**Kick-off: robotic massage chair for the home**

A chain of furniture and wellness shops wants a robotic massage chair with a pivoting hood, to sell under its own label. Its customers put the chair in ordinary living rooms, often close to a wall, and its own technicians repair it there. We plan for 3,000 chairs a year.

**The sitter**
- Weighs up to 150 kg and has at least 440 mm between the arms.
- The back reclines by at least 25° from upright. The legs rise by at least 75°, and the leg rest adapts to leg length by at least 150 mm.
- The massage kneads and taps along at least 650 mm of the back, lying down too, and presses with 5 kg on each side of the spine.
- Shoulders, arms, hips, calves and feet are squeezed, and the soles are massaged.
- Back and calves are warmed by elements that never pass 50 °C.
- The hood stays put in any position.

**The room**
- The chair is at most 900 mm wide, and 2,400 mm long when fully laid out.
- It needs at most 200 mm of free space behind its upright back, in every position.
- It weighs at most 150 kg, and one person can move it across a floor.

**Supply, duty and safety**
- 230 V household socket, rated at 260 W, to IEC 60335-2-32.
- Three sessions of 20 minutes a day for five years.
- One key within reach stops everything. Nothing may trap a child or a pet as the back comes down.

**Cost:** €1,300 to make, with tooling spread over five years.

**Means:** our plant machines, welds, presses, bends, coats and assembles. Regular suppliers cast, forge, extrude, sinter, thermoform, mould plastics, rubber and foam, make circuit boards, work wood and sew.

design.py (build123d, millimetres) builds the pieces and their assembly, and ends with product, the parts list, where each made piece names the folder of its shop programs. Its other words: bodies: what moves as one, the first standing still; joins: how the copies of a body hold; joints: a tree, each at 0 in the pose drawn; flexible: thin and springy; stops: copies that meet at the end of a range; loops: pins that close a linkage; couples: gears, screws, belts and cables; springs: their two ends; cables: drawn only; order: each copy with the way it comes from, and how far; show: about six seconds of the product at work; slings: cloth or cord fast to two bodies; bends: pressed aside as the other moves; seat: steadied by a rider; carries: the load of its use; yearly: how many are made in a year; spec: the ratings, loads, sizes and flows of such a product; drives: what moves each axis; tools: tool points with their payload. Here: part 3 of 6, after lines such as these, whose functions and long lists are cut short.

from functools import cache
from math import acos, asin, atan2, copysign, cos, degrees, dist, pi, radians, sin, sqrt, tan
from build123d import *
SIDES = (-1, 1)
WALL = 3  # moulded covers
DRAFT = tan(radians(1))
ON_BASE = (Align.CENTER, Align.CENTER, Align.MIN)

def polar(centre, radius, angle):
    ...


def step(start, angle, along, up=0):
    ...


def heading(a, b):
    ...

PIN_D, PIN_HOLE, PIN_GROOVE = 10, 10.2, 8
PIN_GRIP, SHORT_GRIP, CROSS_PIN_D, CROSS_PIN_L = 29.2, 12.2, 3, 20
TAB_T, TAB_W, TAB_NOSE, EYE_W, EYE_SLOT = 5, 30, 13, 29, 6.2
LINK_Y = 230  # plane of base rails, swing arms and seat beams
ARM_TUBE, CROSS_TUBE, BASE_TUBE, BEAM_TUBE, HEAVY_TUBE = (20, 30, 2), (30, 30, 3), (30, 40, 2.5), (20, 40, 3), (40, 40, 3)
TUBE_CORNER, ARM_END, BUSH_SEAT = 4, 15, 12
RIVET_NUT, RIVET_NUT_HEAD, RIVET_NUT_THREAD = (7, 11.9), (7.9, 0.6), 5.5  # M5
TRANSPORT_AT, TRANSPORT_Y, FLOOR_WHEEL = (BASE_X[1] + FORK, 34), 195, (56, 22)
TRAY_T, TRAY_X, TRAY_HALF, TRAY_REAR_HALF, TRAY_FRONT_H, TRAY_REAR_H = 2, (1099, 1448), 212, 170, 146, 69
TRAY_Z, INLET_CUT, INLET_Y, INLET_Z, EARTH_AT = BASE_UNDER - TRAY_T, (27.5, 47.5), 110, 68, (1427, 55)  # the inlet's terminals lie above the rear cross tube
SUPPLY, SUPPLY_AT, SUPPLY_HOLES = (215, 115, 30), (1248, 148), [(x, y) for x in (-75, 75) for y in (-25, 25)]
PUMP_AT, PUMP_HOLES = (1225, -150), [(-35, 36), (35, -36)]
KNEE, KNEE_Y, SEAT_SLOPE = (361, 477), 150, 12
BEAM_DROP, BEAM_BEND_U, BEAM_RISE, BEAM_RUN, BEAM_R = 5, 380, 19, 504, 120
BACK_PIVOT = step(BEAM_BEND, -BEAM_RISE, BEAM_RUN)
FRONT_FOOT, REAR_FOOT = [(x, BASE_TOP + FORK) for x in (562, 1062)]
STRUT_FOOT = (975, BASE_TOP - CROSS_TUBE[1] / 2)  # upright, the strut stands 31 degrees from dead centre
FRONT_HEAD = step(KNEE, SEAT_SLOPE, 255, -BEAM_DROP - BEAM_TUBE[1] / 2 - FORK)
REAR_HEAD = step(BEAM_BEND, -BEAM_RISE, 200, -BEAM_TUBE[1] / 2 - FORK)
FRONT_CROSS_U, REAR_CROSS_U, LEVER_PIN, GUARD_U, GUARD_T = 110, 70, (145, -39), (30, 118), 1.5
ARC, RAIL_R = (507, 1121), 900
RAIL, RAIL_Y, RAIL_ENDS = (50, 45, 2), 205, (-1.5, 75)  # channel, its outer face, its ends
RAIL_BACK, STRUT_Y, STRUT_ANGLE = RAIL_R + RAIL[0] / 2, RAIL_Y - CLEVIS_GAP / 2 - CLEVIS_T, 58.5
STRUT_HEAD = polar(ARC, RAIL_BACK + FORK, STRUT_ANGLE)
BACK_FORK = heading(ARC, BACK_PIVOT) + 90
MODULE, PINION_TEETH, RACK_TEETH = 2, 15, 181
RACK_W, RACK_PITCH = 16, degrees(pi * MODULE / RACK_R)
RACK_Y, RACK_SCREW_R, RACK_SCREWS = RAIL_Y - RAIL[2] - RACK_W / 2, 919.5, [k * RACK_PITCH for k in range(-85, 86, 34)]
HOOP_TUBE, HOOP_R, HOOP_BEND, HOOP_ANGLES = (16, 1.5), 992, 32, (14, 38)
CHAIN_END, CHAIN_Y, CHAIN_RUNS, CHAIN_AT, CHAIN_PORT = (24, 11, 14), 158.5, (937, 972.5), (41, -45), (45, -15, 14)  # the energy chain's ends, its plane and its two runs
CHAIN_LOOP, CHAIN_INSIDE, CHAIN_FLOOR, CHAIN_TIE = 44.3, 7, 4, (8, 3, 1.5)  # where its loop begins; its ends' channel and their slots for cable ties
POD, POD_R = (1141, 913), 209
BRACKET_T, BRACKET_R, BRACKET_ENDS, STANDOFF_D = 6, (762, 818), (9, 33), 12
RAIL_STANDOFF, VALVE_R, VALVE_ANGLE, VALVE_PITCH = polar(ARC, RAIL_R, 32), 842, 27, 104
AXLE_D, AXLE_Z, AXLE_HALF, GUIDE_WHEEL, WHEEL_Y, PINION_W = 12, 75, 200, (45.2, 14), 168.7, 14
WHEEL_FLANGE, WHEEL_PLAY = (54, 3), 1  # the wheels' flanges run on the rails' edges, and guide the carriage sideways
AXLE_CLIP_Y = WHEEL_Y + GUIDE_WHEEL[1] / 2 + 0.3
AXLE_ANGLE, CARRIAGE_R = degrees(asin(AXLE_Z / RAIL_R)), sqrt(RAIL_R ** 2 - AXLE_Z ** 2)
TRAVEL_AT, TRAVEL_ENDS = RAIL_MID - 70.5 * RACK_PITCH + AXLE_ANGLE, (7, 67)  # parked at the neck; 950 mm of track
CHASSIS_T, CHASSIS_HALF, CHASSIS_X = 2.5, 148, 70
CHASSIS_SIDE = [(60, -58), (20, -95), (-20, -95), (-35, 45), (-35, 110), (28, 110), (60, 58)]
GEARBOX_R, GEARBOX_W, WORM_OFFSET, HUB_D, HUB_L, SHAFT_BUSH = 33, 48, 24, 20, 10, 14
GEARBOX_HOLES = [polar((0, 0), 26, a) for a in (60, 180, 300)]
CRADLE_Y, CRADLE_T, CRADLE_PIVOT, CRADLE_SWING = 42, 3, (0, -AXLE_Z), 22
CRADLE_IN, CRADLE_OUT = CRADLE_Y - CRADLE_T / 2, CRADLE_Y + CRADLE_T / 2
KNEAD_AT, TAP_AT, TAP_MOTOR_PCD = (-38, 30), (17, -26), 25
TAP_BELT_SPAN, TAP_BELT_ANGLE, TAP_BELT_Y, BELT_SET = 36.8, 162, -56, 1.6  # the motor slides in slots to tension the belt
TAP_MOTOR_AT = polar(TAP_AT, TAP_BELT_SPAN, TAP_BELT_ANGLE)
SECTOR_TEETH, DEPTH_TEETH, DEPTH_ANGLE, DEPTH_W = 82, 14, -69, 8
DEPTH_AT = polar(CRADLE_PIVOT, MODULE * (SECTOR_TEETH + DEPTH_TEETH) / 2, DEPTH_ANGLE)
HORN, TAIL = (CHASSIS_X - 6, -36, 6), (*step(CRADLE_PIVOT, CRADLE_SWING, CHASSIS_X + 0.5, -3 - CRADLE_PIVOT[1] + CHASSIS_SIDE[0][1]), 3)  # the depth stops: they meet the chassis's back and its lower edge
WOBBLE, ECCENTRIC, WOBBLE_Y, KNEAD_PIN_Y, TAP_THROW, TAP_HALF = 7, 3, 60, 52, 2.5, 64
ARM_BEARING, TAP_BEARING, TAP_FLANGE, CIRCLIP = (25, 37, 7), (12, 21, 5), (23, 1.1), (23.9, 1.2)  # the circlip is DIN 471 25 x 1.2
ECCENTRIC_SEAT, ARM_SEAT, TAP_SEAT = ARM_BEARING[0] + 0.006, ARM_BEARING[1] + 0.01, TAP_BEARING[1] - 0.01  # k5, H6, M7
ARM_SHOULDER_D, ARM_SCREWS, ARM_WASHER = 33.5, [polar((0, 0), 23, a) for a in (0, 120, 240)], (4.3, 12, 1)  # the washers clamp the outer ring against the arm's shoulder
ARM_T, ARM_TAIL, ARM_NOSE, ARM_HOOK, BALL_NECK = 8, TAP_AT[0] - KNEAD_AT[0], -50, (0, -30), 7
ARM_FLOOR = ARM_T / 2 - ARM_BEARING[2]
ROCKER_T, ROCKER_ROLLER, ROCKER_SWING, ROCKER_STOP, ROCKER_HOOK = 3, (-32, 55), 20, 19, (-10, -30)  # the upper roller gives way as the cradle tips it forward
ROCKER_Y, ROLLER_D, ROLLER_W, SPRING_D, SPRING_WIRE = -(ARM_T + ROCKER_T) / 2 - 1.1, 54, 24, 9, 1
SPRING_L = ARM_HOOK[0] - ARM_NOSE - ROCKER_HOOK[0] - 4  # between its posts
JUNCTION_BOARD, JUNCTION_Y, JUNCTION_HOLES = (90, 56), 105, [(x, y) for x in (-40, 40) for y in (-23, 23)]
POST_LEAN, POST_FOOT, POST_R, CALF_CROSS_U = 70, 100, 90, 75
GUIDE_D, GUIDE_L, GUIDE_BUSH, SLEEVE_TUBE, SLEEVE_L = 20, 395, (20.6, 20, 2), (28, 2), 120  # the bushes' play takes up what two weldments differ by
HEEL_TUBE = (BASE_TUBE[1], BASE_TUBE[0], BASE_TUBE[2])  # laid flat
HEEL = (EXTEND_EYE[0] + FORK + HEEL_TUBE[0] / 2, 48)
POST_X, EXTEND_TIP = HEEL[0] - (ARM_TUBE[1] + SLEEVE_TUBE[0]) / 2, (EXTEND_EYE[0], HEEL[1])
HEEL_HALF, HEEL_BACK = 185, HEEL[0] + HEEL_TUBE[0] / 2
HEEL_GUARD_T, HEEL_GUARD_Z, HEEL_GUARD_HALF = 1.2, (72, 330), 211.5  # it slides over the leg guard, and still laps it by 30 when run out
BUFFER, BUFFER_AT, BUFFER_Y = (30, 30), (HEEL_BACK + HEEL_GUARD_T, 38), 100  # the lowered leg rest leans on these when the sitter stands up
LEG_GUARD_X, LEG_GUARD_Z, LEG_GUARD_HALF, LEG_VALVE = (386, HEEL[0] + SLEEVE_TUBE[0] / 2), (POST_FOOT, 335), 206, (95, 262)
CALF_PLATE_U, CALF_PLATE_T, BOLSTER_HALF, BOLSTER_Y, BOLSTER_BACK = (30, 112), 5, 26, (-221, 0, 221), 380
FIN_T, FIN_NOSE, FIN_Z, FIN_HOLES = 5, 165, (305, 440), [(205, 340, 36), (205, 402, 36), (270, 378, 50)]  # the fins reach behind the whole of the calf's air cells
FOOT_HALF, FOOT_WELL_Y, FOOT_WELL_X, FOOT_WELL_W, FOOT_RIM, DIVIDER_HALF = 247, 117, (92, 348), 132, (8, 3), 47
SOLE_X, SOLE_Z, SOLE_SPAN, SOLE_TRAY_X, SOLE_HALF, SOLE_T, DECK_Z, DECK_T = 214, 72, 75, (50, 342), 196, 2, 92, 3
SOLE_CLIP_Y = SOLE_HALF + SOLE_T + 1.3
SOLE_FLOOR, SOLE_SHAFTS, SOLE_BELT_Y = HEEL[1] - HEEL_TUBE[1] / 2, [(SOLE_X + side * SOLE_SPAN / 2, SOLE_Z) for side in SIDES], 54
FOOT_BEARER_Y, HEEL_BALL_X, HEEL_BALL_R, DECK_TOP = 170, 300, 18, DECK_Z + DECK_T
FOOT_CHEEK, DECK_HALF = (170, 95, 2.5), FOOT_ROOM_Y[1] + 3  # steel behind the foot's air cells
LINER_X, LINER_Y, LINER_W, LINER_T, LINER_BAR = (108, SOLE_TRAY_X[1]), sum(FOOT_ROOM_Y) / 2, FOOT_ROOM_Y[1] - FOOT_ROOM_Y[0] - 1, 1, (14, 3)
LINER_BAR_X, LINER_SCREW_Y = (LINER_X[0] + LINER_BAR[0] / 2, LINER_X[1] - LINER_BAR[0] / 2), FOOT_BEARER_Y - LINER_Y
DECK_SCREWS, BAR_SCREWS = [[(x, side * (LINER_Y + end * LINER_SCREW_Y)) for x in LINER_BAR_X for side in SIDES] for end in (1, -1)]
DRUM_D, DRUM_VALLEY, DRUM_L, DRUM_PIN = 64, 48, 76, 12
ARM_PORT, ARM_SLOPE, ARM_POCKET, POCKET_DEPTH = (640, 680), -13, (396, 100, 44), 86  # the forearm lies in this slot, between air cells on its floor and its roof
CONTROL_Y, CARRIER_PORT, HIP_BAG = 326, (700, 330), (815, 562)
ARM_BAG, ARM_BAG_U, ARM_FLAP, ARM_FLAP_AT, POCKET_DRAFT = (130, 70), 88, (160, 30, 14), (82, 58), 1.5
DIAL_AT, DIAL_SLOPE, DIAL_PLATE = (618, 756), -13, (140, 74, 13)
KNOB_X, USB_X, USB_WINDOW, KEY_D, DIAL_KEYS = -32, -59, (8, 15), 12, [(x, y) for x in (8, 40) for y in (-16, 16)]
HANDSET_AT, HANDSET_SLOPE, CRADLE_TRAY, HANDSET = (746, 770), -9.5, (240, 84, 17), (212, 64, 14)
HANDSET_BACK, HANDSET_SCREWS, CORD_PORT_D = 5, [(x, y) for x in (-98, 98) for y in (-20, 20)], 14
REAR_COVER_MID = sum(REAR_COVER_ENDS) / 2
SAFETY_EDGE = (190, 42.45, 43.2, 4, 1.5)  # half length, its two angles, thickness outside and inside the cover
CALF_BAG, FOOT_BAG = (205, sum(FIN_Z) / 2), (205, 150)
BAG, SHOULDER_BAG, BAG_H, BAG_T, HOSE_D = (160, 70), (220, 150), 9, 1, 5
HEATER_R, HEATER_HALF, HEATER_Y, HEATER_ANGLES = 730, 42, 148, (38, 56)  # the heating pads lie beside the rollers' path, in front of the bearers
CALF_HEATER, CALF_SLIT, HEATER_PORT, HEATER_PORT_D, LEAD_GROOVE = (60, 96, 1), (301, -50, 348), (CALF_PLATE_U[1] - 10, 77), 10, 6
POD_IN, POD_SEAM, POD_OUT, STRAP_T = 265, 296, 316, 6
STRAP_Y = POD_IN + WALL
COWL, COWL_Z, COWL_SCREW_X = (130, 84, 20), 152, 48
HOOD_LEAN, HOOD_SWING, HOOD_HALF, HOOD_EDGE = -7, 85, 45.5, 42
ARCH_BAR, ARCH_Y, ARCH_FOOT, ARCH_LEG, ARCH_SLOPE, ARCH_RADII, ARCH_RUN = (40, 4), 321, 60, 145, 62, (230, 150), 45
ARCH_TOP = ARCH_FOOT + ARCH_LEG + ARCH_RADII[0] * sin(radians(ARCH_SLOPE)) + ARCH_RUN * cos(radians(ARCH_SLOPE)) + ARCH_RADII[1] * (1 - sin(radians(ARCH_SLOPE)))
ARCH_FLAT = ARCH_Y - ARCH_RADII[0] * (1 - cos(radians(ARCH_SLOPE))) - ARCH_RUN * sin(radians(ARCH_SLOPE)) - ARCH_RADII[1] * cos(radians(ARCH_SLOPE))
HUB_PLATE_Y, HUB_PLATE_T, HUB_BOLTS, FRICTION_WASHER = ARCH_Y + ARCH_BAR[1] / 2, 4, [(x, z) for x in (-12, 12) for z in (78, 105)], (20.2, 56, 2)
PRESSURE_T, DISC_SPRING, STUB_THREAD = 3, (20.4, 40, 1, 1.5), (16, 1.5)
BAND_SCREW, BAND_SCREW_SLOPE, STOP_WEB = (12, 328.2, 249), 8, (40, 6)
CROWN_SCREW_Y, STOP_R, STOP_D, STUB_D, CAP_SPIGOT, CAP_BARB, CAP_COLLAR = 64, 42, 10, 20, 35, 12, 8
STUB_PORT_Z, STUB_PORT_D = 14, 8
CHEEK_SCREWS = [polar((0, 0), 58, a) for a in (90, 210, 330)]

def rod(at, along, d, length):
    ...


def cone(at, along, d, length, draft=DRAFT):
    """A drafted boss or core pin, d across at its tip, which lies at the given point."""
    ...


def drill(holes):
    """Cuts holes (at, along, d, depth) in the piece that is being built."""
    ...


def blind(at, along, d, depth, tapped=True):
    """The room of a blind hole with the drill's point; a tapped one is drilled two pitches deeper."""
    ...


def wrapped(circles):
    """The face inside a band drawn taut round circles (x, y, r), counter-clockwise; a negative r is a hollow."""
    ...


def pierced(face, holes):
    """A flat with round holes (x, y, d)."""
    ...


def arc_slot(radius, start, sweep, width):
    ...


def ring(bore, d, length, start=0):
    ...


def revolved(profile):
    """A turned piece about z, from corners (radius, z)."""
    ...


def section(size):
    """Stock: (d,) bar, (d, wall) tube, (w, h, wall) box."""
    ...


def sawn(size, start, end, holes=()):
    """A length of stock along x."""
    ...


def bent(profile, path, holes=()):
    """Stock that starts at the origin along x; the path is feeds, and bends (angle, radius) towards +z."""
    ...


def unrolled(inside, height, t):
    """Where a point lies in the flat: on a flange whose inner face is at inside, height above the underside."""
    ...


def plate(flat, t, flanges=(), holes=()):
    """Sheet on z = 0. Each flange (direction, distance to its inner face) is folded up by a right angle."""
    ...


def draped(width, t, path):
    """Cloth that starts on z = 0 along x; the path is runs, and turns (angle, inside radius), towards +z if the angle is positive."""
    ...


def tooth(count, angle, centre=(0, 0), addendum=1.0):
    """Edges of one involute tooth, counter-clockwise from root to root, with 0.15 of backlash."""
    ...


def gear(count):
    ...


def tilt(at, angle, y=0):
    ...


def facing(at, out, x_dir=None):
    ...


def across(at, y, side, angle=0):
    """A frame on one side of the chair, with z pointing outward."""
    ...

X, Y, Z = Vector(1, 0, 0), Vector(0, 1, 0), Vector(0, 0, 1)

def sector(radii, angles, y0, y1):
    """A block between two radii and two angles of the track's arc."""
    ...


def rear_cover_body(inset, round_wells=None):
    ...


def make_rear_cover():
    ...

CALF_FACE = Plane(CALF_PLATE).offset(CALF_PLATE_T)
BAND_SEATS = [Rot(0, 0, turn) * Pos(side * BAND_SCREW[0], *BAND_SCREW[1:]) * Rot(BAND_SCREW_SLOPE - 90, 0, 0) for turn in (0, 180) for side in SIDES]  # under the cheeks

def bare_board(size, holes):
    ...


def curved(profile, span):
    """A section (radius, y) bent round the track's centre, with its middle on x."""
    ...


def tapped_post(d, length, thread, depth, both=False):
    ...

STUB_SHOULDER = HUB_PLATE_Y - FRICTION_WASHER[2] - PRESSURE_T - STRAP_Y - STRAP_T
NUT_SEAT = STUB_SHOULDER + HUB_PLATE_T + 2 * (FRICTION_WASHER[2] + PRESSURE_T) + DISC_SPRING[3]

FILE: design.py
STUB_PROFILE = [(5, 0), (18, 0), (18, STUB_SHOULDER), *[(STUB_D / 2 - 0.03, z) for z in (STUB_SHOULDER, NUT_SEAT)],
                *[(STUB_THREAD[0] / 2 - under, NUT_SEAT + z) for under, z in ((1.1, 0), (1.1, 2), (0, 2), (0, 10), (1, 11))], (5, NUT_SEAT + 11)]


@cache
def make_hood_stub():
    """Hollow, for the lamp's lead; its nut seats on a step, which sets the spring."""
    with BuildPart() as stub:
        add(revolved(STUB_PROFILE))
        drill([((0, STUB_PROFILE[1][0], STUB_PORT_Z), -Y, STUB_PORT_D, STUB_PROFILE[1][0])])
    return stub.part


@cache
def make_hood_stop_pin():
    return sawn((STOP_D,), 0, HUB_PLATE_Y + HUB_PLATE_T + FRICTION_WASHER[2] + PRESSURE_T - STRAP_Y)


@cache
def make_stop_web():
    """Ties the stop pin to the stub."""
    with BuildSketch() as flat:
        Rectangle(STOP_R - STOP_D / 2 - STUB_PROFILE[1][0], STOP_WEB[0], align=Align.MIN)
    return plate(flat.sketch, STOP_WEB[1])


@cache
def make_pressure_plate():
    """One on each side of the hub plate; its fork on the stop pin keeps the hood's friction from turning the nut."""
    with BuildSketch() as flat:
        add(pierced(wrapped([(0, 0, FRICTION_WASHER[1] / 2 + 1), (STOP_R + 1, -8.5, 2), (STOP_R + 1, 8.5, 2)]), [(0, 0, FRICTION_WASHER[0])]))
        with Locations((STOP_R + STOP_D / 2 - 0.3, 0)):
            SlotCenterToCenter(STOP_D, STOP_D + 0.4, mode=Mode.SUBTRACT)
    return plate(flat.sketch, PRESSURE_T)


@cache
def make_hub_plate():
    holes = [(0, 0, STUB_D + 0.1)] + [(*at, 4) for at in CHEEK_SCREWS] + [(*at, 4.5) for at in HUB_BOLTS]
    with BuildSketch() as flat:
        add(pierced(wrapped([(0, 0, 68), (*HUB_BOLTS[3], 9), (*HUB_BOLTS[1], 9)]), holes))
        add(arc_slot(STOP_R, HOOD_LEAN, HOOD_SWING, STOP_D + 0.2), mode=Mode.SUBTRACT)  # its ends are the hood's stops
    return plate(flat.sketch, HUB_PLATE_T)


ARCH = facing((0, -ARCH_Y, ARCH_FOOT), Y, Z)  # in the hood's frame
ARCH_HALF = [ARCH_LEG, (ARCH_SLOPE, ARCH_RADII[0]), ARCH_RUN, (90 - ARCH_SLOPE, ARCH_RADII[1])]
ARCH_PATH = ARCH_HALF + [2 * ARCH_FLAT] + ARCH_HALF[::-1]


@cache
def make_hood_arch():
    with BuildSketch() as bar:
        Rectangle(*ARCH_BAR)
    t = ARCH_BAR[1]
    holes = [((ARCH_TOP - ARCH_FOOT + t / 2, 0, ARCH_Y + side * CROWN_SCREW_Y), -X, 4.8, t) for side in SIDES]
    holes += [((z - ARCH_FOOT, x, ARCH_Y + side * (ARCH_Y + t / 2)), -Z * side, 4, t) for x, z in HUB_BOLTS for side in SIDES]
    holes += [((ARCH.inverse() * seat).position, -Plane(ARCH.inverse() * seat).z_dir, 4, 20) for seat in BAND_SEATS]
    return bent(bar.sketch, ARCH_PATH, holes)


# ======================================================================== Massage carriage

CHASSIS_FOLDS = [(Y * side, CHASSIS_HALF) for side in SIDES]


def chassis_flat():
    on = lambda at, side: (at[1], side * unrolled(CHASSIS_HALF, CHASSIS_X + CHASSIS_T - at[0], CHASSIS_T))
    holes = [(*on(at, side), SHAFT_BUSH) for at in ((0, AXLE_Z), DEPTH_AT) for side in SIDES] + [(*on(CRADLE_PIVOT, side), AXLE_D + 0.2) for side in SIDES]
    holes += [(*on((at[0] + x, at[1] + z), side), 5.5) for at, side in (((0, AXLE_Z), 1), (DEPTH_AT, -1)) for x, z in GEARBOX_HOLES]
    holes += [(x, JUNCTION_Y + y, 4.2) for x, y in JUNCTION_HOLES] + [(*on(CHAIN_AT, 1), 4), (*on(CHAIN_PORT, 1), CHAIN_PORT[2]), (0, -100, 56)]
    with BuildSketch() as flat:
        Polygon(*[on(at, 1) for at in CHASSIS_SIDE[::-1]], *[on(at, -1) for at in CHASSIS_SIDE], align=None)
        fillet(flat.vertices().filter_by(lambda v: abs(v.Y) > CHASSIS_HALF + 20), 14)
    return pierced(flat.sketch, holes)


@cache
def make_carriage_chassis():
    return plate(chassis_flat(), CHASSIS_T, CHASSIS_FOLDS)


def shaft_profile(d, half, clip_y=None, groove=10, width=1.25):
    """A shaft about z, with an E-clip's groove near each end."""
    r = d / 2
    end = ([(r, clip_y), (groove / 2, clip_y), (groove / 2, clip_y + width), (r, clip_y + width)] if clip_y else []) + [(r, half - 0.5), (r - 0.5, half), (0, half)]
    return [(x, -z) for x, z in end[::-1]] + end


def shaft(profile, pins=()):
    with BuildPart() as piece:
        add(revolved(profile))
        drill([((AXLE_D / 2, 0, z), -X, CROSS_PIN_D, AXLE_D) for z in pins])
    return piece.part


SHAFT_D, PINION_Y = AXLE_D - 0.04, RACK_Y - RACK_W / 2 - 1
TRAVEL_PROFILE, CRADLE_PROFILE = shaft_profile(SHAFT_D, AXLE_HALF), shaft_profile(SHAFT_D, AXLE_HALF, AXLE_CLIP_Y)
DEPTH_PINION_Y, MOTOR_PIN_Y = CRADLE_Y - DEPTH_W / 2, CHASSIS_HALF - GEARBOX_W - HUB_L / 2
TRAVEL_PINS, DEPTH_PINS = [side * (PINION_Y - HUB_L / 2) for side in SIDES] + [MOTOR_PIN_Y], [side * (DEPTH_PINION_Y - HUB_L / 2) for side in SIDES] + [-MOTOR_PIN_Y]
DEPTH_PROFILE = shaft_profile(SHAFT_D, CHASSIS_HALF + CHASSIS_T + 1)


@cache
def make_travel_axle():
    return shaft(TRAVEL_PROFILE, TRAVEL_PINS)


@cache
def make_cradle_axle():
    return shaft(CRADLE_PROFILE)


@cache
def make_depth_shaft():
    return shaft(DEPTH_PROFILE, DEPTH_PINS)


@cache
def make_inner_spacer():
    return sawn(HOOP_TUBE, 0, CHASSIS_HALF - CRADLE_OUT - 1.3)


def pinion(teeth, width):
    """Teeth from z = 0 up, and a hub for the cross pin below."""
    with BuildPart() as wheel:
        extrude(gear(teeth), width, dir=Z)
        add(rod((0, 0, 0), -Z, HUB_D, HUB_L))
        drill([((0, 0, width), -Z, AXLE_D, width + HUB_L), ((HUB_D / 2, 0, -HUB_L / 2), -X, CROSS_PIN_D, HUB_D)])
    return wheel.part


@cache
def make_travel_pinion():
    return pinion(PINION_TEETH, PINION_W)


@cache
def make_depth_pinion():
    return pinion(DEPTH_TEETH, DEPTH_W)


FLANGE_BACK = RAIL_Y - RAIL[1] - WHEEL_PLAY - WHEEL_FLANGE[1] - WHEEL_Y


@cache
def make_guide_wheel():
    """Hub and rim stand on a web under the middle of the tread, and are drafted to both sides."""
    r, b, rim, tip, lean = GUIDE_WHEEL[0] / 2, AXLE_D / 2 + 0.1, WHEEL_FLANGE[0] / 2, GUIDE_WHEEL[1] / 2, 0.2
    face, foot = FLANGE_BACK + WHEEL_FLANGE[1], CHASSIS_HALF + CHASSIS_T + 1.1 - WHEEL_Y
    outer = [(b, 0), (b + lean / 2, tip), (b + 2.8, tip), (b + 3, 1.5), (r - 3 - lean, 1.5), (r - 3, tip), (r - 1 - lean, tip), (r - lean, tip - 1), (r, face), (rim - 1, face), (rim - lean, face - 0.8), (rim, FLANGE_BACK)]
    return revolved(outer + [(r - 2.8, FLANGE_BACK), (r - 3 - lean, -1.5), (b + 3.1, -1.5), (b + 2.8, foot), (b + lean, foot)])


KNEAD_SCREWS = [(KNEAD_AT[0] + y, KNEAD_AT[1] + x) for x, y in GEARBOX_HOLES]
TAP_MOTOR_SCREWS = [(TAP_MOTOR_AT[0], TAP_MOTOR_AT[1] + side * TAP_MOTOR_PCD / 2) for side in SIDES]


@cache
def make_cradle_plate():
    """Carries the kneading and tapping drives; its toothed sector sets their depth."""
    teeth = [tooth(SECTOR_TEETH, (k + 0.5) * 360 / SECTOR_TEETH - DEPTH_ANGLE, CRADLE_PIVOT, 0.8) for k in range(-7, 2)]
    gaps = [Edge.make_line(a[2], b[1]) for a, b in zip(teeth, teeth[1:])]
    fan = Face(Wire([e for t in teeth for e in t[0]] + gaps + list(Wire.make_polygon([teeth[-1][2], (-10, -10), CRADLE_PIVOT, teeth[0][1]], close=False).edges())))
    body = wrapped([(*CRADLE_PIVOT, 15), (*polar(CRADLE_PIVOT, 68, -76), 9), (*KNEAD_AT, GEARBOX_R + 1)])
    stops = wrapped([(*CRADLE_PIVOT, 15), TAIL, (62, -73, -9), HORN, (*polar(CRADLE_PIVOT, 66, -46), 9)])
    holes = [(*CRADLE_PIVOT, SHAFT_BUSH), (*KNEAD_AT, 16), (*TAP_AT, TAP_SEAT), (*TAP_MOTOR_AT, 15)] + [(*at, 5.5) for at in KNEAD_SCREWS]
    with BuildSketch() as flat:
        add([fan, body, stops])
        with Locations(TAP_MOTOR_SCREWS):
            SlotCenterToCenter(BELT_SET, 3.4, -TAP_BELT_ANGLE, mode=Mode.SUBTRACT)
    return plate(pierced(flat.sketch, holes), CRADLE_T)


CIRCLIP_GROOVE = [(r / 2, ARM_T / 2 + z) for r, z in ((ECCENTRIC_SEAT, 0), (CIRCLIP[0], 0), (CIRCLIP[0], CIRCLIP[1] + 0.1), (ECCENTRIC_SEAT, CIRCLIP[1] + 0.1))]
ECCENTRIC_PROFILE = [(0, -12.5), (14.25, -12.5), (14.25, ARM_FLOOR), (ECCENTRIC_SEAT / 2, ARM_FLOOR), *CIRCLIP_GROOVE, (ECCENTRIC_SEAT / 2, 7), (ARM_BEARING[0] / 2 - 0.5, 7.5), (0, 7.5)]
KNEAD_SHAFT = Rot(-WOBBLE, 0, 0) * Pos(0, ECCENTRIC, -WOBBLE_Y)  # in the eccentric's frame


@cache
def make_kneading_eccentric():
    """Its bore lies off centre and at a slant, so that the arm on its bearing wobbles."""
    with BuildPart() as eccentric:
        add(revolved(ECCENTRIC_PROFILE))
        add([KNEAD_SHAFT * rod((0, 0, 40), Z, AXLE_D, 32), KNEAD_SHAFT * rod((-16, 0, KNEAD_PIN_Y), X, CROSS_PIN_D, 32)], mode=Mode.SUBTRACT)
    return eccentric.part


def kneading_arm_flat():
    """Symmetric, so that it serves on both sides."""
    hooks = [(ARM_HOOK[0], side * ARM_HOOK[1]) for side in SIDES]
    holes = [(0, 0, ARM_SHOULDER_D), (ARM_NOSE, 0, BUSH_SEAT), (ARM_TAIL, 0, 5), (ARM_NOSE + ROCKER_STOP, 0, 5)] + [(*at, 4) for at in hooks + ARM_SCREWS]
    return pierced(wrapped([(ARM_NOSE, 0, 13), (*hooks[1], 6), (ARM_TAIL, 0, 7), (*hooks[0], 6)]), holes)


@cache
def make_kneading_arm():
    with BuildPart() as arm:
        add(plate(kneading_arm_flat(), ARM_T))
        drill([((0, 0, ARM_T), -Z, ARM_SEAT, ARM_BEARING[2])])
    return arm.part


@cache
def make_roller_rocker():
    x, z = ROCKER_ROLLER
    holes = [(0, 0, PIN_HOLE), (x, z, PIN_HOLE), (x, -z, PIN_HOLE), (*ROCKER_HOOK, 4)]
    with BuildSketch() as flat:
        add(pierced(wrapped([(x, -z, 11), (ROCKER_STOP - 3, 0, 13), (x, z, 11), (x - 6, 0, -20)]), holes))
        add(arc_slot(ROCKER_STOP, 0, ROCKER_SWING, 5.2), mode=Mode.SUBTRACT)
    return plate(flat.sketch, ROCKER_T)


@cache
def make_rocker_spring():
    return ring(SPRING_D - 2 * SPRING_WIRE, SPRING_D, SPRING_L)


@cache
def make_massage_roller():
    with BuildPart() as roller:
        add(ring(BUSH_SEAT - 0.3, ROLLER_D, ROLLER_W, -ROLLER_W / 2))
        fillet(roller.edges().filter_by(GeomType.CIRCLE).group_by(SortBy.RADIUS)[-1], ROLLER_W / 2 - 1)
    return roller.part


TAP_SHOULDER = CRADLE_IN - TAP_FLANGE[1]
TAP_END = [(7, TAP_SHOULDER), (AXLE_D / 2, TAP_SHOULDER), (AXLE_D / 2, TAP_HALF - 0.3), (AXLE_D / 2 - 0.3, TAP_HALF), (0, TAP_HALF)]
TAP_PROFILE = [(r, -z) for r, z in TAP_END[::-1]] + TAP_END


@cache
def make_tapping_shaft():
    """The two link screws stand off centre, half a turn apart, as its cranks."""
    with BuildPart() as crank:
        add(revolved(TAP_PROFILE))
        add([blind((side * TAP_THROW, 0, side * TAP_HALF), -Z * side, 5, 10) for side in SIDES], mode=Mode.SUBTRACT)
    return crank.part


@cache
def make_junction_board():
    return bare_board(JUNCTION_BOARD, JUNCTION_HOLES)


# ======================================================================== Leg rest frames

POST_RUN = (POST_X - KNEE[0]) / cos(radians(POST_LEAN))
POST_CUT = POST_R * tan(radians(90 - POST_LEAN) / 2)
POST_PATH = [ARM_END + POST_RUN - POST_CUT, (90 - POST_LEAN, POST_R), step(KNEE, POST_LEAN, POST_RUN)[1] - POST_FOOT - POST_CUT]


@cache
def make_leg_post():
    return bent(section(ARM_TUBE), POST_PATH, [((ARM_END, -ARM_TUBE[0] / 2, 0), Y, BUSH_SEAT, ARM_TUBE[0])])


@cache
def make_calf_cross_tube():
    return sawn(CROSS_TUBE, ARM_TUBE[0] / 2 - KNEE_Y, KNEE_Y - ARM_TUBE[0] / 2)


@cache
def make_calf_plate():
    with BuildSketch() as flat:
        with Locations((sum(CALF_PLATE_U) / 2, 0)):
            RectangleRounded(CALF_PLATE_U[1] - CALF_PLATE_U[0], 2 * BOLSTER_Y[2] + 30, 6)
    return plate(pierced(flat.sketch, [(HEATER_PORT[0], side * BOLSTER_Y[2] / 2 - HEATER_PORT[1], HEATER_PORT_D) for side in SIDES]), CALF_PLATE_T)


@cache
def make_bolster_fin():
    (low, top), root = FIN_Z, [CALF_FACE.from_local_coords((u, 0, 1)) for u in (CALF_PLATE_U[1] - 2, CALF_PLATE_U[0] + 4)]
    nose = [(FIN_NOSE + 20, top - 20, 20), (FIN_NOSE + 20, low + 20, 20), (CALF_BAG[0] + BAG[1] / 2, low + 20, 20)]
    return plate(pierced(wrapped([(at.X, at.Z, 1) for at in root] + nose), FIN_HOLES), FIN_T)


@cache
def make_guide_sleeve():
    return sawn(SLEEVE_TUBE, 0, SLEEVE_L)


@cache
def make_guide_bush():
    (bore, length, flange), seat = GUIDE_BUSH, SLEEVE_TUBE[0] / 2 - SLEEVE_TUBE[1] + 0.05
    return revolved([(bore / 2, flange), (bore / 2 + 0.25, -length), (seat - 0.6, -length), (seat, 1.6 - length), (seat, 0), (SLEEVE_TUBE[0] / 2 - 0.5, 0), (SLEEVE_TUBE[0] / 2 - 0.5, flange - 0.3)])


@cache
def make_foot_guide():
    return sawn((GUIDE_D,), 0, GUIDE_L)


LEG_GUARD_FOLDS = [(Y * side, LEG_GUARD_HALF) for side in SIDES]


def leg_guard_flat():
    with BuildSketch() as flat:
        with Locations((sum(LEG_GUARD_Z) / 2, 0)):
            RectangleRounded(LEG_GUARD_Z[1] - LEG_GUARD_Z[0], 2 * unrolled(LEG_GUARD_HALF, LEG_GUARD_X[1] + GUARD_T - LEG_GUARD_X[0], GUARD_T), 10)
    return pierced(flat.sketch, [(LEG_VALVE[1] + side * VALVE_PITCH / 2, LEG_VALVE[0], 4) for side in SIDES])


@cache
def make_leg_guard():
    return plate(leg_guard_flat(), GUARD_T, LEG_GUARD_FOLDS)


HEEL_GUARD_FOLDS = [(Y * side, HEEL_GUARD_HALF) for side in SIDES]


def heel_guard_flat():
    (low, top), wide = HEEL_GUARD_Z, unrolled(HEEL_GUARD_HALF, HEEL_BACK + HEEL_GUARD_T - LEG_GUARD_X[0] - 2, HEEL_GUARD_T)
    half = [(BUFFER_AT[1] - BUFFER[0] / 2, HEEL_HALF - 3), (low, HEEL_HALF - 3), (low, wide), (top, wide)]
    with BuildSketch() as flat:
        Polygon(*[(x, -y) for x, y in half], *half[::-1], align=None)
        fillet(flat.vertices(), 8)
    return flat.sketch


@cache
def make_heel_guard():
    return plate(heel_guard_flat(), HEEL_GUARD_T, HEEL_GUARD_FOLDS)


@cache
def make_heel_tube():
    """The guides stand in holes through both its walls."""
    return sawn(HEEL_TUBE, -HEEL_HALF, HEEL_HALF, [((side * KNEE_Y, 0, HEEL_TUBE[1] / 2), -Z, GUIDE_D, HEEL_TUBE[1]) for side in SIDES])


@cache
def make_foot_bearer():
    return sawn(ARM_TUBE, SOLE_TRAY_X[0] + 2, HEEL[0] - HEEL_TUBE[0] / 2)


HEEL_CLIP_Y, HEEL_AXLE_HALF = HEEL_HALF + FLOOR_WHEEL[1] + 0.6, 24
HEEL_PROFILE = shaft_profile(PIN_D, HEEL_AXLE_HALF, HEEL_AXLE_HALF - 3.5, PIN_GROOVE, 1.05)


@cache
def make_heel_axle():
    """Both ends are alike; either is welded into the heel tube's corner."""
    return shaft(HEEL_PROFILE)


SOLE_FOLDS = [(Y * side, SOLE_HALF) for side in SIDES]


def sole_tray_flat():
    up = lambda z: unrolled(SOLE_HALF, z - SOLE_FLOOR + SOLE_T, SOLE_T)
    (front, rear), tail = SOLE_TRAY_X, HEEL_BACK - TUBE_CORNER
    half = [(front, up(DECK_Z)), (rear, up(DECK_Z)), (rear, HEEL_HALF - 5), (tail, HEEL_HALF - 5)]
    with BuildSketch() as flat:
        Polygon(*[(x, -y) for x, y in half], *half[::-1], align=None)
        fillet(flat.vertices(), 4)
    return pierced(flat.sketch, [(x, side * up(z), SHAFT_BUSH) for x, z in SOLE_SHAFTS for side in SIDES])


@cache
def make_sole_tray():
    return plate(sole_tray_flat(), SOLE_T, SOLE_FOLDS)


SOLE_MOTOR_SCREWS = [(y, -x) for x, y in GEARBOX_HOLES]


@cache
def make_sole_motor_bracket():
    foot = SOLE_FLOOR - SOLE_Z + 1
    return plate(pierced(wrapped([(0, 0, GEARBOX_R + 1), (-36, foot, 1), (36, foot, 1)]), [(0, 0, SHAFT_BUSH)] + [(*at, 5.5) for at in SOLE_MOTOR_SCREWS]), 3)


SOLE_PROFILE = shaft_profile(SHAFT_D, SOLE_CLIP_Y + 3.2, SOLE_CLIP_Y)
SOLE_PINS = [side * (FOOT_WELL_Y + DRUM_PIN) for side in SIDES] + [SOLE_BELT_Y - 9, -(GEARBOX_W + HUB_L) / 2]


@cache
def make_sole_shaft():
    return shaft(SOLE_PROFILE, SOLE_PINS)


def drum_body(inset, start, end):
    """Four lobes, drafted away from the middle."""
    outlines = []
    for z in (start, end):
        r = [(DRUM_D if k % 2 else DRUM_VALLEY) / 2 - inset + abs(z) * DRAFT * (0.6 if inset else -0.6) for k in range(8)]
        outlines.append(Wire([Edge.make_spline([(*polar((0, 0), r[k], 45 * k), z) for k in range(8)], periodic=True)]))
    return Solid.make_loft(outlines, ruled=True)


def sole_roller_moulding():
    with BuildPart() as drum:
        for side in SIDES:
            add(drum_body(0, 0, side * DRUM_L / 2))
            add(drum_body(WALL, side * WALL / 2, side * (DRUM_L / 2 + 1)), mode=Mode.SUBTRACT)
        add([cone((0, 0, side * 20), -Z * side, 17.5, 20) for side in SIDES])
        add([cone((0, 0, 0), Z * side, AXLE_D, 21, DRAFT / 2) for side in SIDES], mode=Mode.SUBTRACT)
    return drum.part


@cache
def make_sole_roller():
    with BuildPart() as drum:
        add(sole_roller_moulding())
        drill([((DRUM_D / 2, 0, DRUM_PIN), -X, CROSS_PIN_D, DRUM_D)])
    return drum.part


@cache
def make_deck_post():
    return tapped_post(STANDOFF_D, DECK_Z - SOLE_FLOOR - ARM_TUBE[1], 5, 12)


@cache
def make_foot_deck():
    with BuildSketch() as flat:
        with Locations((sum(SOLE_TRAY_X) / 2, 0)):
            RectangleRounded(SOLE_TRAY_X[1] - SOLE_TRAY_X[0], 2 * DECK_HALF, 6)
        with Locations([(x, side * FOOT_WELL_Y) for x, _ in SOLE_SHAFTS for side in SIDES]):
            RectangleRounded(DRUM_D - 6, DRUM_L + 6, 4, mode=Mode.SUBTRACT)
        with Locations((SOLE_SHAFTS[0][0] - 6, 0)):
            RectangleRounded(90, 64, 4, mode=Mode.SUBTRACT)
    return plate(pierced(flat.sketch, [(*at, 5.5) for at in DECK_SCREWS] + [(*at, 5) for at in BAR_SCREWS]), DECK_T)


LINER_TURN, LINER_BEND = radians(60), 10.5
LINER_SLOPE = (HEEL_BALL_R - 2 - (HEEL_BALL_R + LINER_BEND + LINER_T) * (1 - cos(LINER_TURN))) / sin(LINER_TURN)
LINER_RAMP = (HEEL_BALL_R + LINER_BEND + LINER_T) * sin(LINER_TURN) + LINER_SLOPE * cos(LINER_TURN)
LINER_RISE = [LINER_X[1] - HEEL_BALL_X - LINER_RAMP, (round(degrees(LINER_TURN)), LINER_BEND), LINER_SLOPE, (-round(degrees(LINER_TURN)), HEEL_BALL_R)]
LINER_PATH = LINER_RISE + [2 * HEEL_BALL_X - sum(LINER_X)] + LINER_RISE[::-1]


@cache
def make_sole_liner():
    """Stretch fabric that keeps toes out of the rollers; two bars clamp it to the deck."""
    with BuildPart() as liner:
        add(draped(LINER_W, LINER_T, LINER_PATH))
        drill([((x - LINER_X[0], side * LINER_SCREW_Y, 0), Z, 5.5, LINER_T) for x in LINER_BAR_X for side in SIDES])
    return liner.part


@cache
def make_liner_bar():
    with BuildSketch() as flat:
        RectangleRounded(LINER_BAR[0], LINER_W, 3)
    return plate(pierced(flat.sketch, [(0, side * LINER_SCREW_Y, 5.5) for side in SIDES]), LINER_BAR[1])


@cache
def make_foot_cheek():
    length, height, t = FOOT_CHEEK
    return plate(wrapped([(1 - length / 2, 1, 1), (length / 2 - 1, 1, 1), (length / 2 - 25, height - 25, 25), (25 - length / 2, height - 25, 25)]), t)


@cache
def make_heel_ball():
    with BuildPart() as ball:
        Sphere(HEEL_BALL_R)
        split(bisect_by=Plane.XY.offset(2), keep=Keep.TOP)
    return ball.part


# ======================================================================== Bought parts, to their sizes

def cut_socket(z, across_flats, depth):
    add(Solid.extrude(Face(Wire.make_polygon([(*polar((0, 0), across_flats / sqrt(3), a), z) for a in range(0, 360, 60)])), -Z * depth), mode=Mode.SUBTRACT)


@cache
def make_tapping_screw(d, length):
    with BuildPart() as screw:
        add(revolved([(0, -length), (0.1 * d, -length), (d / 2, 0.8 * d - length), (d / 2, 0), (0.95 * d, 0), (0.95 * d, 0.48 * d), (0.62 * d, 0.83 * d), (0, 0.83 * d)]))
        with Locations((0, 0, 0.83 * d)):
            Box(d, 0.2 * d, 0.8 * d, mode=Mode.SUBTRACT)
            Box(0.2 * d, d, 0.8 * d, mode=Mode.SUBTRACT)
    return screw.part


@cache
def make_button_screw(d, length):
    head, key = {3: (5.7, 2), 4: (7.6, 2.5), 5: (9.5, 3), 6: (10.5, 4), 8: (14, 5)}[d]
    with BuildPart() as screw:
        add(revolved([(0, -length), (0.39 * d, -length), (d / 2, 0.12 * d - length), (d / 2, 0), (head / 2, 0), (head / 2, 0.08 * d), (0.45 * head, 0.22 * d), (0.62 * key, 0.55 * d), (0, 0.55 * d)]))
        cut_socket(0.55 * d, key, 0.35 * d)
    return screw.part


@cache
def make_countersunk_screw():
    with BuildPart() as screw:
        add(revolved([(0, -8), (1.6, -8), (2, -7.6), (2, -2.48), (4.48, 0), (0, 0)]))
        cut_socket(0, 2.5, 1.8)
    return screw.part


@cache
def make_nut(d, across_flats, height):
    with BuildPart() as nut:
        with BuildSketch():
            RegularPolygon(across_flats / 2, 6, major_radius=False)
            Circle(d / 2, mode=Mode.SUBTRACT)
        extrude(amount=height)
    return nut.part


@cache
def make_ring(bore, d, length):
    """Washers, standoffs and bearing rings."""
    return ring(bore, d, length)


@cache
def make_dowel(d, length):
    """Dowel pins, studs and disc magnets."""
    return revolved([(0, 0), (d / 2 - 0.2, 0), (d / 2, 0.2), (d / 2, length - 0.2), (d / 2 - 0.2, length), (0, length)])


@cache
def make_spring_pin():
    r = CROSS_PIN_D / 2
    with BuildPart() as pin:
        add(revolved([(r - 0.6, 0), (r - 0.2, 0), (r, 0.6), (r, CROSS_PIN_L - 0.6), (r - 0.2, CROSS_PIN_L), (r - 0.6, CROSS_PIN_L)]))
        with Locations((0, r, 0)):
            Box(0.36, 2 * r, CROSS_PIN_L, align=ON_BASE, mode=Mode.SUBTRACT)
    return pin.part


@cache
def make_rivet_nut():
    """Drawn before its neck is folded."""
    (d, length), (head, t), neck = RIVET_NUT, RIVET_NUT_HEAD, RIVET_NUT_THREAD - RIVET_NUT[1]
    return revolved([(2.8, t), (head / 2, t), (head / 2, 0), (d / 2, 0), (d / 2, 0.4 - length), (d / 2 - 0.4, -length), (2.5, -length), (2.5, neck), (2.8, neck)])


@cache
def make_tube_plug():
    w, h, wall = BASE_TUBE
    with BuildPart() as plug:
        with BuildSketch():
            RectangleRounded(h, w, TUBE_CORNER)
        extrude(amount=5)
        with BuildSketch():
            RectangleRounded(h - 2 * wall + 0.08, w - 2 * wall + 0.08, 3)  # its ribs, as they lie folded in the tube
            RectangleRounded(h - 2 * wall - 3.2, w - 2 * wall - 3.2, 1.4, mode=Mode.SUBTRACT)
        extrude(amount=-13)
    return plug.part


@cache
def make_buffer():
    r, h = BUFFER[0] / 2, BUFFER[1]
    return revolved([(2.75, 1), (4.5, 1), (4.5, 0), (r, 0), (r - 1.5, h - 1), (r - 2.5, h), (5.8, h), (5.5, 5), (2.75, 5)])


@cache
def make_clevis_pin(grip):
    r, groove = PIN_D / 2 - 0.03, PIN_GROOVE / 2
    return revolved([(0, 2.5), (7, 2.5), (7.5, 2), (7.5, 0), (r, 0), (r, -grip), (groove, -grip), (groove, -grip - 1.05), (r, -grip - 1.05), (r, -grip - 3), (r - 0.5, -grip - 3.5), (0, -grip - 3.5)])


@cache
def make_e_clip(groove, thickness):
    with BuildPart() as clip:
        with BuildSketch():
            Circle(groove)
            Circle(groove / 2, mode=Mode.SUBTRACT)
            Polygon((0, -0.42 * groove), (0.3 * groove, -0.42 * groove), (1.1 * groove, -0.45 * groove), (1.1 * groove, 0.45 * groove), (0.3 * groove, 0.42 * groove), (0, 0.42 * groove), align=None, mode=Mode.SUBTRACT)
        extrude(amount=thickness)
    return clip.part


@cache
def make_flanged_bush(bore, length, flange):
    r = bore / 2
    return revolved([(r, 1), (r, 1 - length), (r + 0.6, 1 - length), (r + 1, 1.8 - length), (r + 1, 0), (flange / 2, 0), (flange / 2, 1)])


@cache
def make_grommet(hole, sheet):
    r = hole / 2
    return revolved([(r - 3, -2), (r, -2), (r + 1, 0), (r, 0), (r, sheet), (r + 2, sheet), (r + 2, sheet + 2), (r - 3, sheet + 2)])


@cache
def make_spring_post():
    return revolved([(0, 0), (1.8, 0), (2, 0.4), (2, 11.6), (1.4, 12.2), (1.4, 18.4), (2, 18.6), (2, 19.6), (1.6, 20), (0, 20)])

@cache
def make_circlip():
    (groove, t), lug, gap = CIRCLIP, 4.4, 4.2
    with BuildPart() as clip:
        with BuildSketch():
            with Locations((0, 0.6)):
                Circle(groove / 2 + 2.4)
            with Locations((0, -0.3 * groove)):
                Rectangle(gap + 8, groove, align=(Align.CENTER, Align.MAX))
            Circle(groove / 2 + lug, mode=Mode.INTERSECT)
            Circle(groove / 2, mode=Mode.SUBTRACT)
            Rectangle(gap, groove, align=(Align.CENTER, Align.MAX), mode=Mode.SUBTRACT)
            with Locations([polar((0, 0), groove / 2 + lug - 2, 90 + side * 17) for side in SIDES]):
                Circle(1, mode=Mode.SUBTRACT)
        extrude(amount=t)
    return clip.part


@cache
def make_flanged_outer_ring():
    (_, d, width), (flange, t) = TAP_BEARING, TAP_FLANGE
    return revolved([(7.5, 0), (flange / 2, 0), (flange / 2, t), (d / 2, t), (d / 2, width), (7.5, width)])


@cache
def make_disc_spring():
    bore, d, t, height = DISC_SPRING
    return revolved([(d / 2, 0), (d / 2, t), (bore / 2, height), (bore / 2, height - t)])


def actuator_eye(reach):
    """A forked eye on the pin's axis y, with its shank along x."""
    with BuildPart() as eye:
        add(rod((0, -EYE_W / 2, 0), Y, 28, EYE_W))
        Box(reach, EYE_W, 28, align=(Align.MIN, Align.CENTER, Align.CENTER))
        Box(2 * reach - 6, EYE_SLOT, 30, mode=Mode.SUBTRACT)
        drill([((0, -EYE_W / 2, 0), Y, PIN_HOLE, EYE_W)])
    return eye.part


@cache
def make_actuator_case(size, beside):
    """From the rear pin along x; the motor lies above the tube, or beside it."""
    tube_end, tube_d, rod_d, motor_d, _ = size
    turn, offset = Rot(90 * beside, 0, 0), (tube_d + motor_d) / 2 + 2
    with BuildPart() as case:
        add(actuator_eye(20))
        with BuildSketch(Plane(turn * Plane.YZ.offset(20).location)):
            with Locations((0, offset / 2)):
                SlotCenterToCenter(offset, motor_d + 4, rotation=90)
        extrude(amount=0.9 * motor_d)
        add([rod((22, 0, 0), X, tube_d, tube_end - 22), turn * rod((22, 0, offset), X, motor_d - 4, 2.9 * motor_d)])
        drill([((tube_end, 0, 0), -X, rod_d + 0.2, tube_end - 24)])
    return case.part


@cache
def make_actuator_rod(size):
    """From the front pin back along x."""
    tube_end, _, rod_d, _, neck = size
    with BuildPart() as piston:
        add(actuator_eye(neck))
        add(rod((neck - 1, 0, 0), X, rod_d, tube_end - 24))
    return piston.part


@cache
def make_worm_motor_case(width):
    """Its mounting face is z = 0, with the gearbox below; the can points to -x."""
    with BuildPart() as case:
        add(rod((0, 0, 0), -Z, 2 * GEARBOX_R, width))
        add([rod((22, WORM_OFFSET, -width / 2), -X, 24, 60), rod((-37, WORM_OFFSET, -width / 2), -X, 46, 83)])
        add([ring(16, 38.4, 12.2, -width / 2 - 6.1), rod((0, 0, 1), -Z, 18.1, width + 2)], mode=Mode.SUBTRACT)
        drill([((*at, z), way, 5, 10) for at in GEARBOX_HOLES for z, way in ((0, -Z), (-width, Z))])
    return case.part


@cache
def make_worm_wheel_hub():
    mid, end = -GEARBOX_W / 2, -GEARBOX_W - HUB_L
    with BuildPart() as hub:
        add(revolved([(6, -1.5), (9, -1.5), (9, mid + 6), (19, mid + 6), (19, mid - 6), (9, mid - 6), (9, end), (6, end)]))
        drill([((9, 0, end + HUB_L / 2), -X, CROSS_PIN_D, 18)])
    return hub.part


@cache
def make_kneading_shaft():
    half = [(19, 6), (9, 6), (9, CRADLE_IN - 1), (AXLE_D / 2, CRADLE_IN - 1), (AXLE_D / 2, WOBBLE_Y + 2), (0, WOBBLE_Y + 2)]
    return shaft([(r, -z) for r, z in half[::-1]] + half, [side * KNEAD_PIN_Y for side in SIDES])


@cache
def make_tapping_motor_case():
    with BuildPart() as case:
        add(revolved([(2.55, 3), (6.5, 3), (6.5, 0), (19, 0), (19, -64), (16, -67), (0, -67), (0, -56), (11.2, -56), (11.2, -10), (2.55, -10)]))
        drill([((0, side * TAP_MOTOR_PCD / 2, 0), -Z, 3, 5) for side in SIDES])
    return case.part


@cache
def make_tapping_motor_rotor():
    return revolved([(0, 21), (2.5, 21), (2.5, -10.2), (11, -10.2), (11, -55.8), (0, -55.8)])


def pulley_d(teeth, pitch):
    return teeth * pitch / pi - pitch / 4


def set_screw_place(bore, width):
    return facing((0, -bore / 2 - 4, -width / 2 - 4.5), -Y)


@cache
def make_timing_pulley(teeth, pitch, bore, width, pinned=False):
    """The belt runs about z = 0; its teeth aren't drawn."""
    r, w = pulley_d(teeth, pitch) / 2, width / 2 + 0.5
    hub = min(r + 1, bore / 2 + 5)
    with BuildPart() as pulley:
        add(revolved([(bore / 2, -w - 7), (hub, -w - 7), (hub, -w - 1), (r + 2, -w - 1), (r + 2, -w), (r, -w), (r, w), (r + 2, w), (r + 2, w + 1), (bore / 2, w + 1)]))
        add(set_screw_place(bore, width) * rod((0, 0, 2), -Z, 3, 2 * hub + 4 if pinned else 7), mode=Mode.SUBTRACT)
    return pulley.part


@cache
def make_set_screw():
    with BuildPart() as screw:
        add(revolved([(0, -4), (1.15, -4), (1.5, -3.64), (1.5, 0), (0, 0)]))
        cut_socket(0, 1.5, 1.5)
    return screw.part


@cache
def make_timing_belt(teeth, pitch, span, width):
    band = lambda grow: wrapped([(x, 0, pulley_d(count, pitch) / 2 + grow) for x, count in zip((0, span), teeth)])
    with BuildPart() as belt:
        extrude(band(0.4 * pitch), width / 2, both=True)
        extrude(band(0), width / 2, both=True, mode=Mode.SUBTRACT)
    return belt.part


@cache
def make_tapping_link(length):
    with BuildPart() as link:
        add([rod((x, 0, -3), Z, 16, 6) for x in (0, length)] + [rod((0, 0, 0), X, 5, length)])
        with Locations((0, 0, 0), (length, 0, 0)):
            Sphere(5.6, mode=Mode.SUBTRACT)
    return link.part


@cache
def make_link_ball():
    with BuildPart() as ball:
        Sphere(5.55)
        Cylinder(3.5, 2 * BALL_NECK)
        Cylinder(2.55, 2 * BALL_NECK, mode=Mode.SUBTRACT)
    return ball.part


@cache
def make_block(length, width, height):
    """Small units that are plain blocks from outside."""
    with BuildPart() as block:
        with BuildSketch():
            RectangleRounded(length, width, min(length, width) / 8)
        extrude(amount=height)
    return block.part


@cache
def make_chain_end():
    """The cores pass through its channel, over the screw's head, and are tied to it."""
    tie_x, tie_w, tie_h = CHAIN_TIE
    with BuildPart() as end:
        Box(*CHAIN_END, align=ON_BASE)
        chamfer(end.edges().filter_by(Axis.X).group_by(Axis.Z)[0], 2)
        with Locations((0, 0, CHAIN_FLOOR)):
            Box(CHAIN_END[0], CHAIN_INSIDE, CHAIN_END[2], align=ON_BASE, mode=Mode.SUBTRACT)
        with Locations([(side * tie_x, 0) for side in SIDES]):
            Box(tie_w, CHAIN_END[1], tie_h, align=ON_BASE, mode=Mode.SUBTRACT)
        drill([((0, 0, CHAIN_END[2]), -Z, d, depth) for d, depth in ((4.2, CHAIN_END[2]), (8, CHAIN_END[2] - CHAIN_FLOOR))])
    return end.part


@cache
def make_power_supply():
    with BuildPart() as supply:
        Box(*SUPPLY, align=ON_BASE)
        with Locations((SUPPLY[0] / 2, 0, SUPPLY[2])):
            Box(30, SUPPLY[1] - 20, 24, mode=Mode.SUBTRACT)  # terminal strip
        drill([((*at, 0), Z, 4, 6) for at in SUPPLY_HOLES] + [((-40, 0, SUPPLY[2]), -Z, 58, 2)])
    return supply.part


@cache
def make_air_pump():
    with BuildPart() as pump:
        Box(90, 88, 8, align=ON_BASE)
        add([rod((-55, 0, 36), X, 60, 62), rod((0, 0, 36), X, 42, 72), rod((-68, 0, 36), X, 8, 14)])
        drill([((*at, 0), Z, 4, 7) for at in PUMP_HOLES] + [((-68, 0, 36), X, HOSE_D, 12)])
    return pump.part


@cache
def make_mains_inlet():
    """IEC 60320 C14, with its switch and fuse."""
    with BuildPart() as inlet:
        Box(31, 51.5, 3, align=ON_BASE)
        Box(INLET_CUT[0] - 0.2, INLET_CUT[1] - 0.2, 30, align=(Align.CENTER, Align.CENTER, Align.MAX))
        with Locations((0, 0, -TRAY_T - 1)):
            Box(8, INLET_CUT[1] + 1, 1.9)  # barbs
        with Locations((0, -10, 3)):
            Box(16, 24, 30, mode=Mode.SUBTRACT)
        with Locations((0, 16, 3)):
            Box(18, 11, 6)
    return inlet.part


@cache
def make_valve_bank():
    with BuildPart() as bank:
        Box(VALVE_PITCH + 12, 26, 3, align=ON_BASE)
        Box(VALVE_PITCH - 14, 26, 24, align=ON_BASE)
        add([rod((x, 0, 24), Z, 8, 8) for x in range(-36, 37, 18)])
        drill([((side * VALVE_PITCH / 2, 0, 3), -Z, 4.5, 3) for side in SIDES] + [((x, 0, 32), -Z, HOSE_D, 10) for x in range(-36, 37, 18)])
    return bank.part


@cache
def make_loudspeaker():
    return revolved([(0, -3), (22, 0), (25, 0), (25, -3), (13, -9), (13, -15), (0, -15)])


@cache
def make_encoder_body():
    with BuildPart() as body:
        Box(12, 12, 6.5, align=(Align.CENTER, Align.CENTER, Align.MAX))
        add(rod((0, 0, 0), Z, 7, 5))
        add([rod((0, 0, -2), Z, 6.1, 8), rod((0, 0, -4), Z, 9, 2.2)], mode=Mode.SUBTRACT)
    return body.part


@cache
def make_encoder_shaft():
    with BuildPart() as spindle:
        add(revolved([(0, -3.9), (4.4, -3.9), (4.4, -1.9), (3, -1.9), (3, 16), (0, 16)]))
        with Locations((3, 0, 6)):
            Box(3, 7, 11, align=ON_BASE, mode=Mode.SUBTRACT)
    return spindle.part


@cache
def make_push_key():
    r = KEY_D / 2 - 0.1
    with BuildPart() as key:
        add(revolved([(0, -9), (r, -9), (r, 0), (r + 1.6, 0), (r + 1.1, 1.2), (4.5, 1.2), (4.2, 2.6), (0, 2.8)]))
        with Locations((0, 0, -3.05)):
            Box(3, KEY_D + 0.8, 1.9)  # barbs
    return key.part


@cache
def make_usb_socket():
    with BuildPart() as socket:
        Box(USB_WINDOW[0] + 4, USB_WINDOW[1] + 4, 1, align=ON_BASE)
        Box(USB_WINDOW[0] - 0.2, USB_WINDOW[1] - 0.2, 11, align=(Align.CENTER, Align.CENTER, Align.MAX))
        with Locations((0, 0, -3.05)):
            Box(3, USB_WINDOW[1] + 0.8, 1.9)  # barbs
        Box(5.1, 12.5, 18, mode=Mode.SUBTRACT)  # USB type A
    return socket.part


@cache
def make_back_heater():
    with BuildPart() as mat:
        add(curved([(HEATER_R, -HEATER_HALF), (HEATER_R + 1.5, -HEATER_HALF), (HEATER_R + 1.5, HEATER_HALF), (HEATER_R, HEATER_HALF)], HEATER_ANGLES[1] - HEATER_ANGLES[0]))
    return mat.part


@cache
def make_safety_edge():
    """Its foot is pushed over the rear cover's lower edge."""
    half, top, low, outside, inside = SAFETY_EDGE
    with BuildPart() as edge:
        add(rear_cover_body(-outside))
        add(rear_cover_body(WALL + inside), mode=Mode.SUBTRACT)
        add(sector((960, 1100), (top, low), -half, half).moved(tilt(ARC, REAR_COVER_MID).inverse()), mode=Mode.INTERSECT)
        add(make_rear_cover(), mode=Mode.SUBTRACT)
    return edge.part


# ======================================================================== Where every copy stands

SEAT, FRONT_SWING, REAR_SWING = tilt(KNEE, SEAT_SLOPE), tilt(FRONT_FOOT, heading(FRONT_FOOT, FRONT_HEAD)), tilt(REAR_FOOT, heading(REAR_FOOT, REAR_HEAD))
CARRIAGE, HOOD_FRAME, COVER = tilt(ARC, TRAVEL_AT) * Pos(CARRIAGE_R, 0, 0), tilt(POD, HOOD_LEAN), tilt(ARC, REAR_COVER_MID)
DIAL, CRADLE = tilt(DIAL_AT, DIAL_SLOPE, CONTROL_Y), tilt(HANDSET_AT, HANDSET_SLOPE, -CONTROL_Y)
CONTROLLER, FLIP, ALONG_Y, HERE = CRADLE * Pos(0, 0, 2 + HANDSET_BACK), Rot(180, 0, 0), Rot(0, 0, 90), [Location()]
PODS = [across(POD, 0, side) for side in SIDES]
COWLS = [pod * Pos(0, -side * COWL_Z, POD_IN) * FLIP for pod, side in zip(PODS, SIDES)]
HUBS = [HOOD_FRAME * across((0, 0), HUB_PLATE_Y, side) for side in SIDES]
ARMS = {side: CARRIAGE * Pos(KNEAD_AT[0], side * WOBBLE_Y, KNEAD_AT[1] + ECCENTRIC) * Rot(side * WOBBLE, 0, 0) for side in SIDES}
ECCENTRICS = [ARMS[side] * across((0, 0), 0, side) * Rot(0, 0, 90 - 90 * side) for side in SIDES]
CHASSIS = CARRIAGE * Pos(CHASSIS_X + CHASSIS_T, 0, 0) * Rot(0, -90, 0)
LEG_GUARD = Pos(LEG_GUARD_X[1] + GUARD_T, 0, 0) * Rot(0, -90, 0)
TRAVEL_AXLE, DEPTH_SHAFT = CARRIAGE * across((0, AXLE_Z), 0, 1, -AXLE_ANGLE), CARRIAGE * across(DEPTH_AT, 0, 1, DEPTH_ANGLE + 180)
WORM_MOTORS = {"travel": CARRIAGE * across((0, AXLE_Z), CHASSIS_HALF, 1), "depth": CARRIAGE * across(DEPTH_AT, CHASSIS_HALF, -1),
               "kneading": CARRIAGE * across(KNEAD_AT, CRADLE_IN, -1, -90), "sole": across(SOLE_SHAFTS[0], GEARBOX_W / 2, 1, 90)}
VALVES = [across(polar(ARC, VALVE_R, VALVE_ANGLE), RAIL_Y - BRACKET_T, side, VALVE_ANGLE + 90) * FLIP for side in SIDES] + [LEG_GUARD * Pos(LEG_VALVE[1], LEG_VALVE[0], GUARD_T)]
ROLLER_AT = [(ARM_NOSE + ROCKER_ROLLER[0], up * ROCKER_ROLLER[1]) for up in SIDES]
TAIL_BALLS = [ARMS[side] * across((ARM_TAIL, 0), ARM_T / 2 + BALL_NECK, side) for side in SIDES]
CRANK_BALLS = [CARRIAGE * across((TAP_AT[0] + side * TAP_THROW, TAP_AT[1]), TAP_HALF + BALL_NECK, side) for side in SIDES]
TAP_PULLEYS, SOLE_PULLEYS = [CARRIAGE * across(at, -TAP_BELT_Y, -1) for at in (TAP_MOTOR_AT, TAP_AT)], [across(at, SOLE_BELT_Y, 1) for at in SOLE_SHAFTS]
CHAIN_ENDS = [CARRIAGE * across(CHAIN_AT, CHASSIS_HALF + CHASSIS_T, 1, 90), tilt(polar(ARC, HOOP_R - HOOP_TUBE[0] / 2, HOOP_ANGLES[1]), HOOP_ANGLES[1] - 90, CHAIN_Y)]
BUFFERS = [tilt(polar(BUFFER_AT, BUFFER[1], 0), -90, side * BUFFER_Y) for side in SIDES]
POCKET_FLOOR = ARM_POCKET[1] / 2 + POCKET_DEPTH / 2 * tan(radians(POCKET_DRAFT))
LINK_L = round((TAIL_BALLS[0].position - CRANK_BALLS[0].position).length, 2)

# Pin, distance from the middle, and the way that its clevis opens
PIVOTS = {"front foot": (FRONT_FOOT, LINK_Y, -90), "strut foot": (STRUT_FOOT, STRUT_Y, 180), "rear foot": (REAR_FOOT, LINK_Y, -90),
          "front head": (FRONT_HEAD, LINK_Y, SEAT_SLOPE + 90), "rear head": (REAR_HEAD, LINK_Y, 90 - BEAM_RISE), "knee": (KNEE, KNEE_Y, SEAT_SLOPE + 180),
          "back pivot": (BACK_PIVOT, LINK_Y, BACK_FORK), "strut head": (STRUT_HEAD, STRUT_Y, STRUT_ANGLE), "transport": (TRANSPORT_AT, TRANSPORT_Y, 0)}
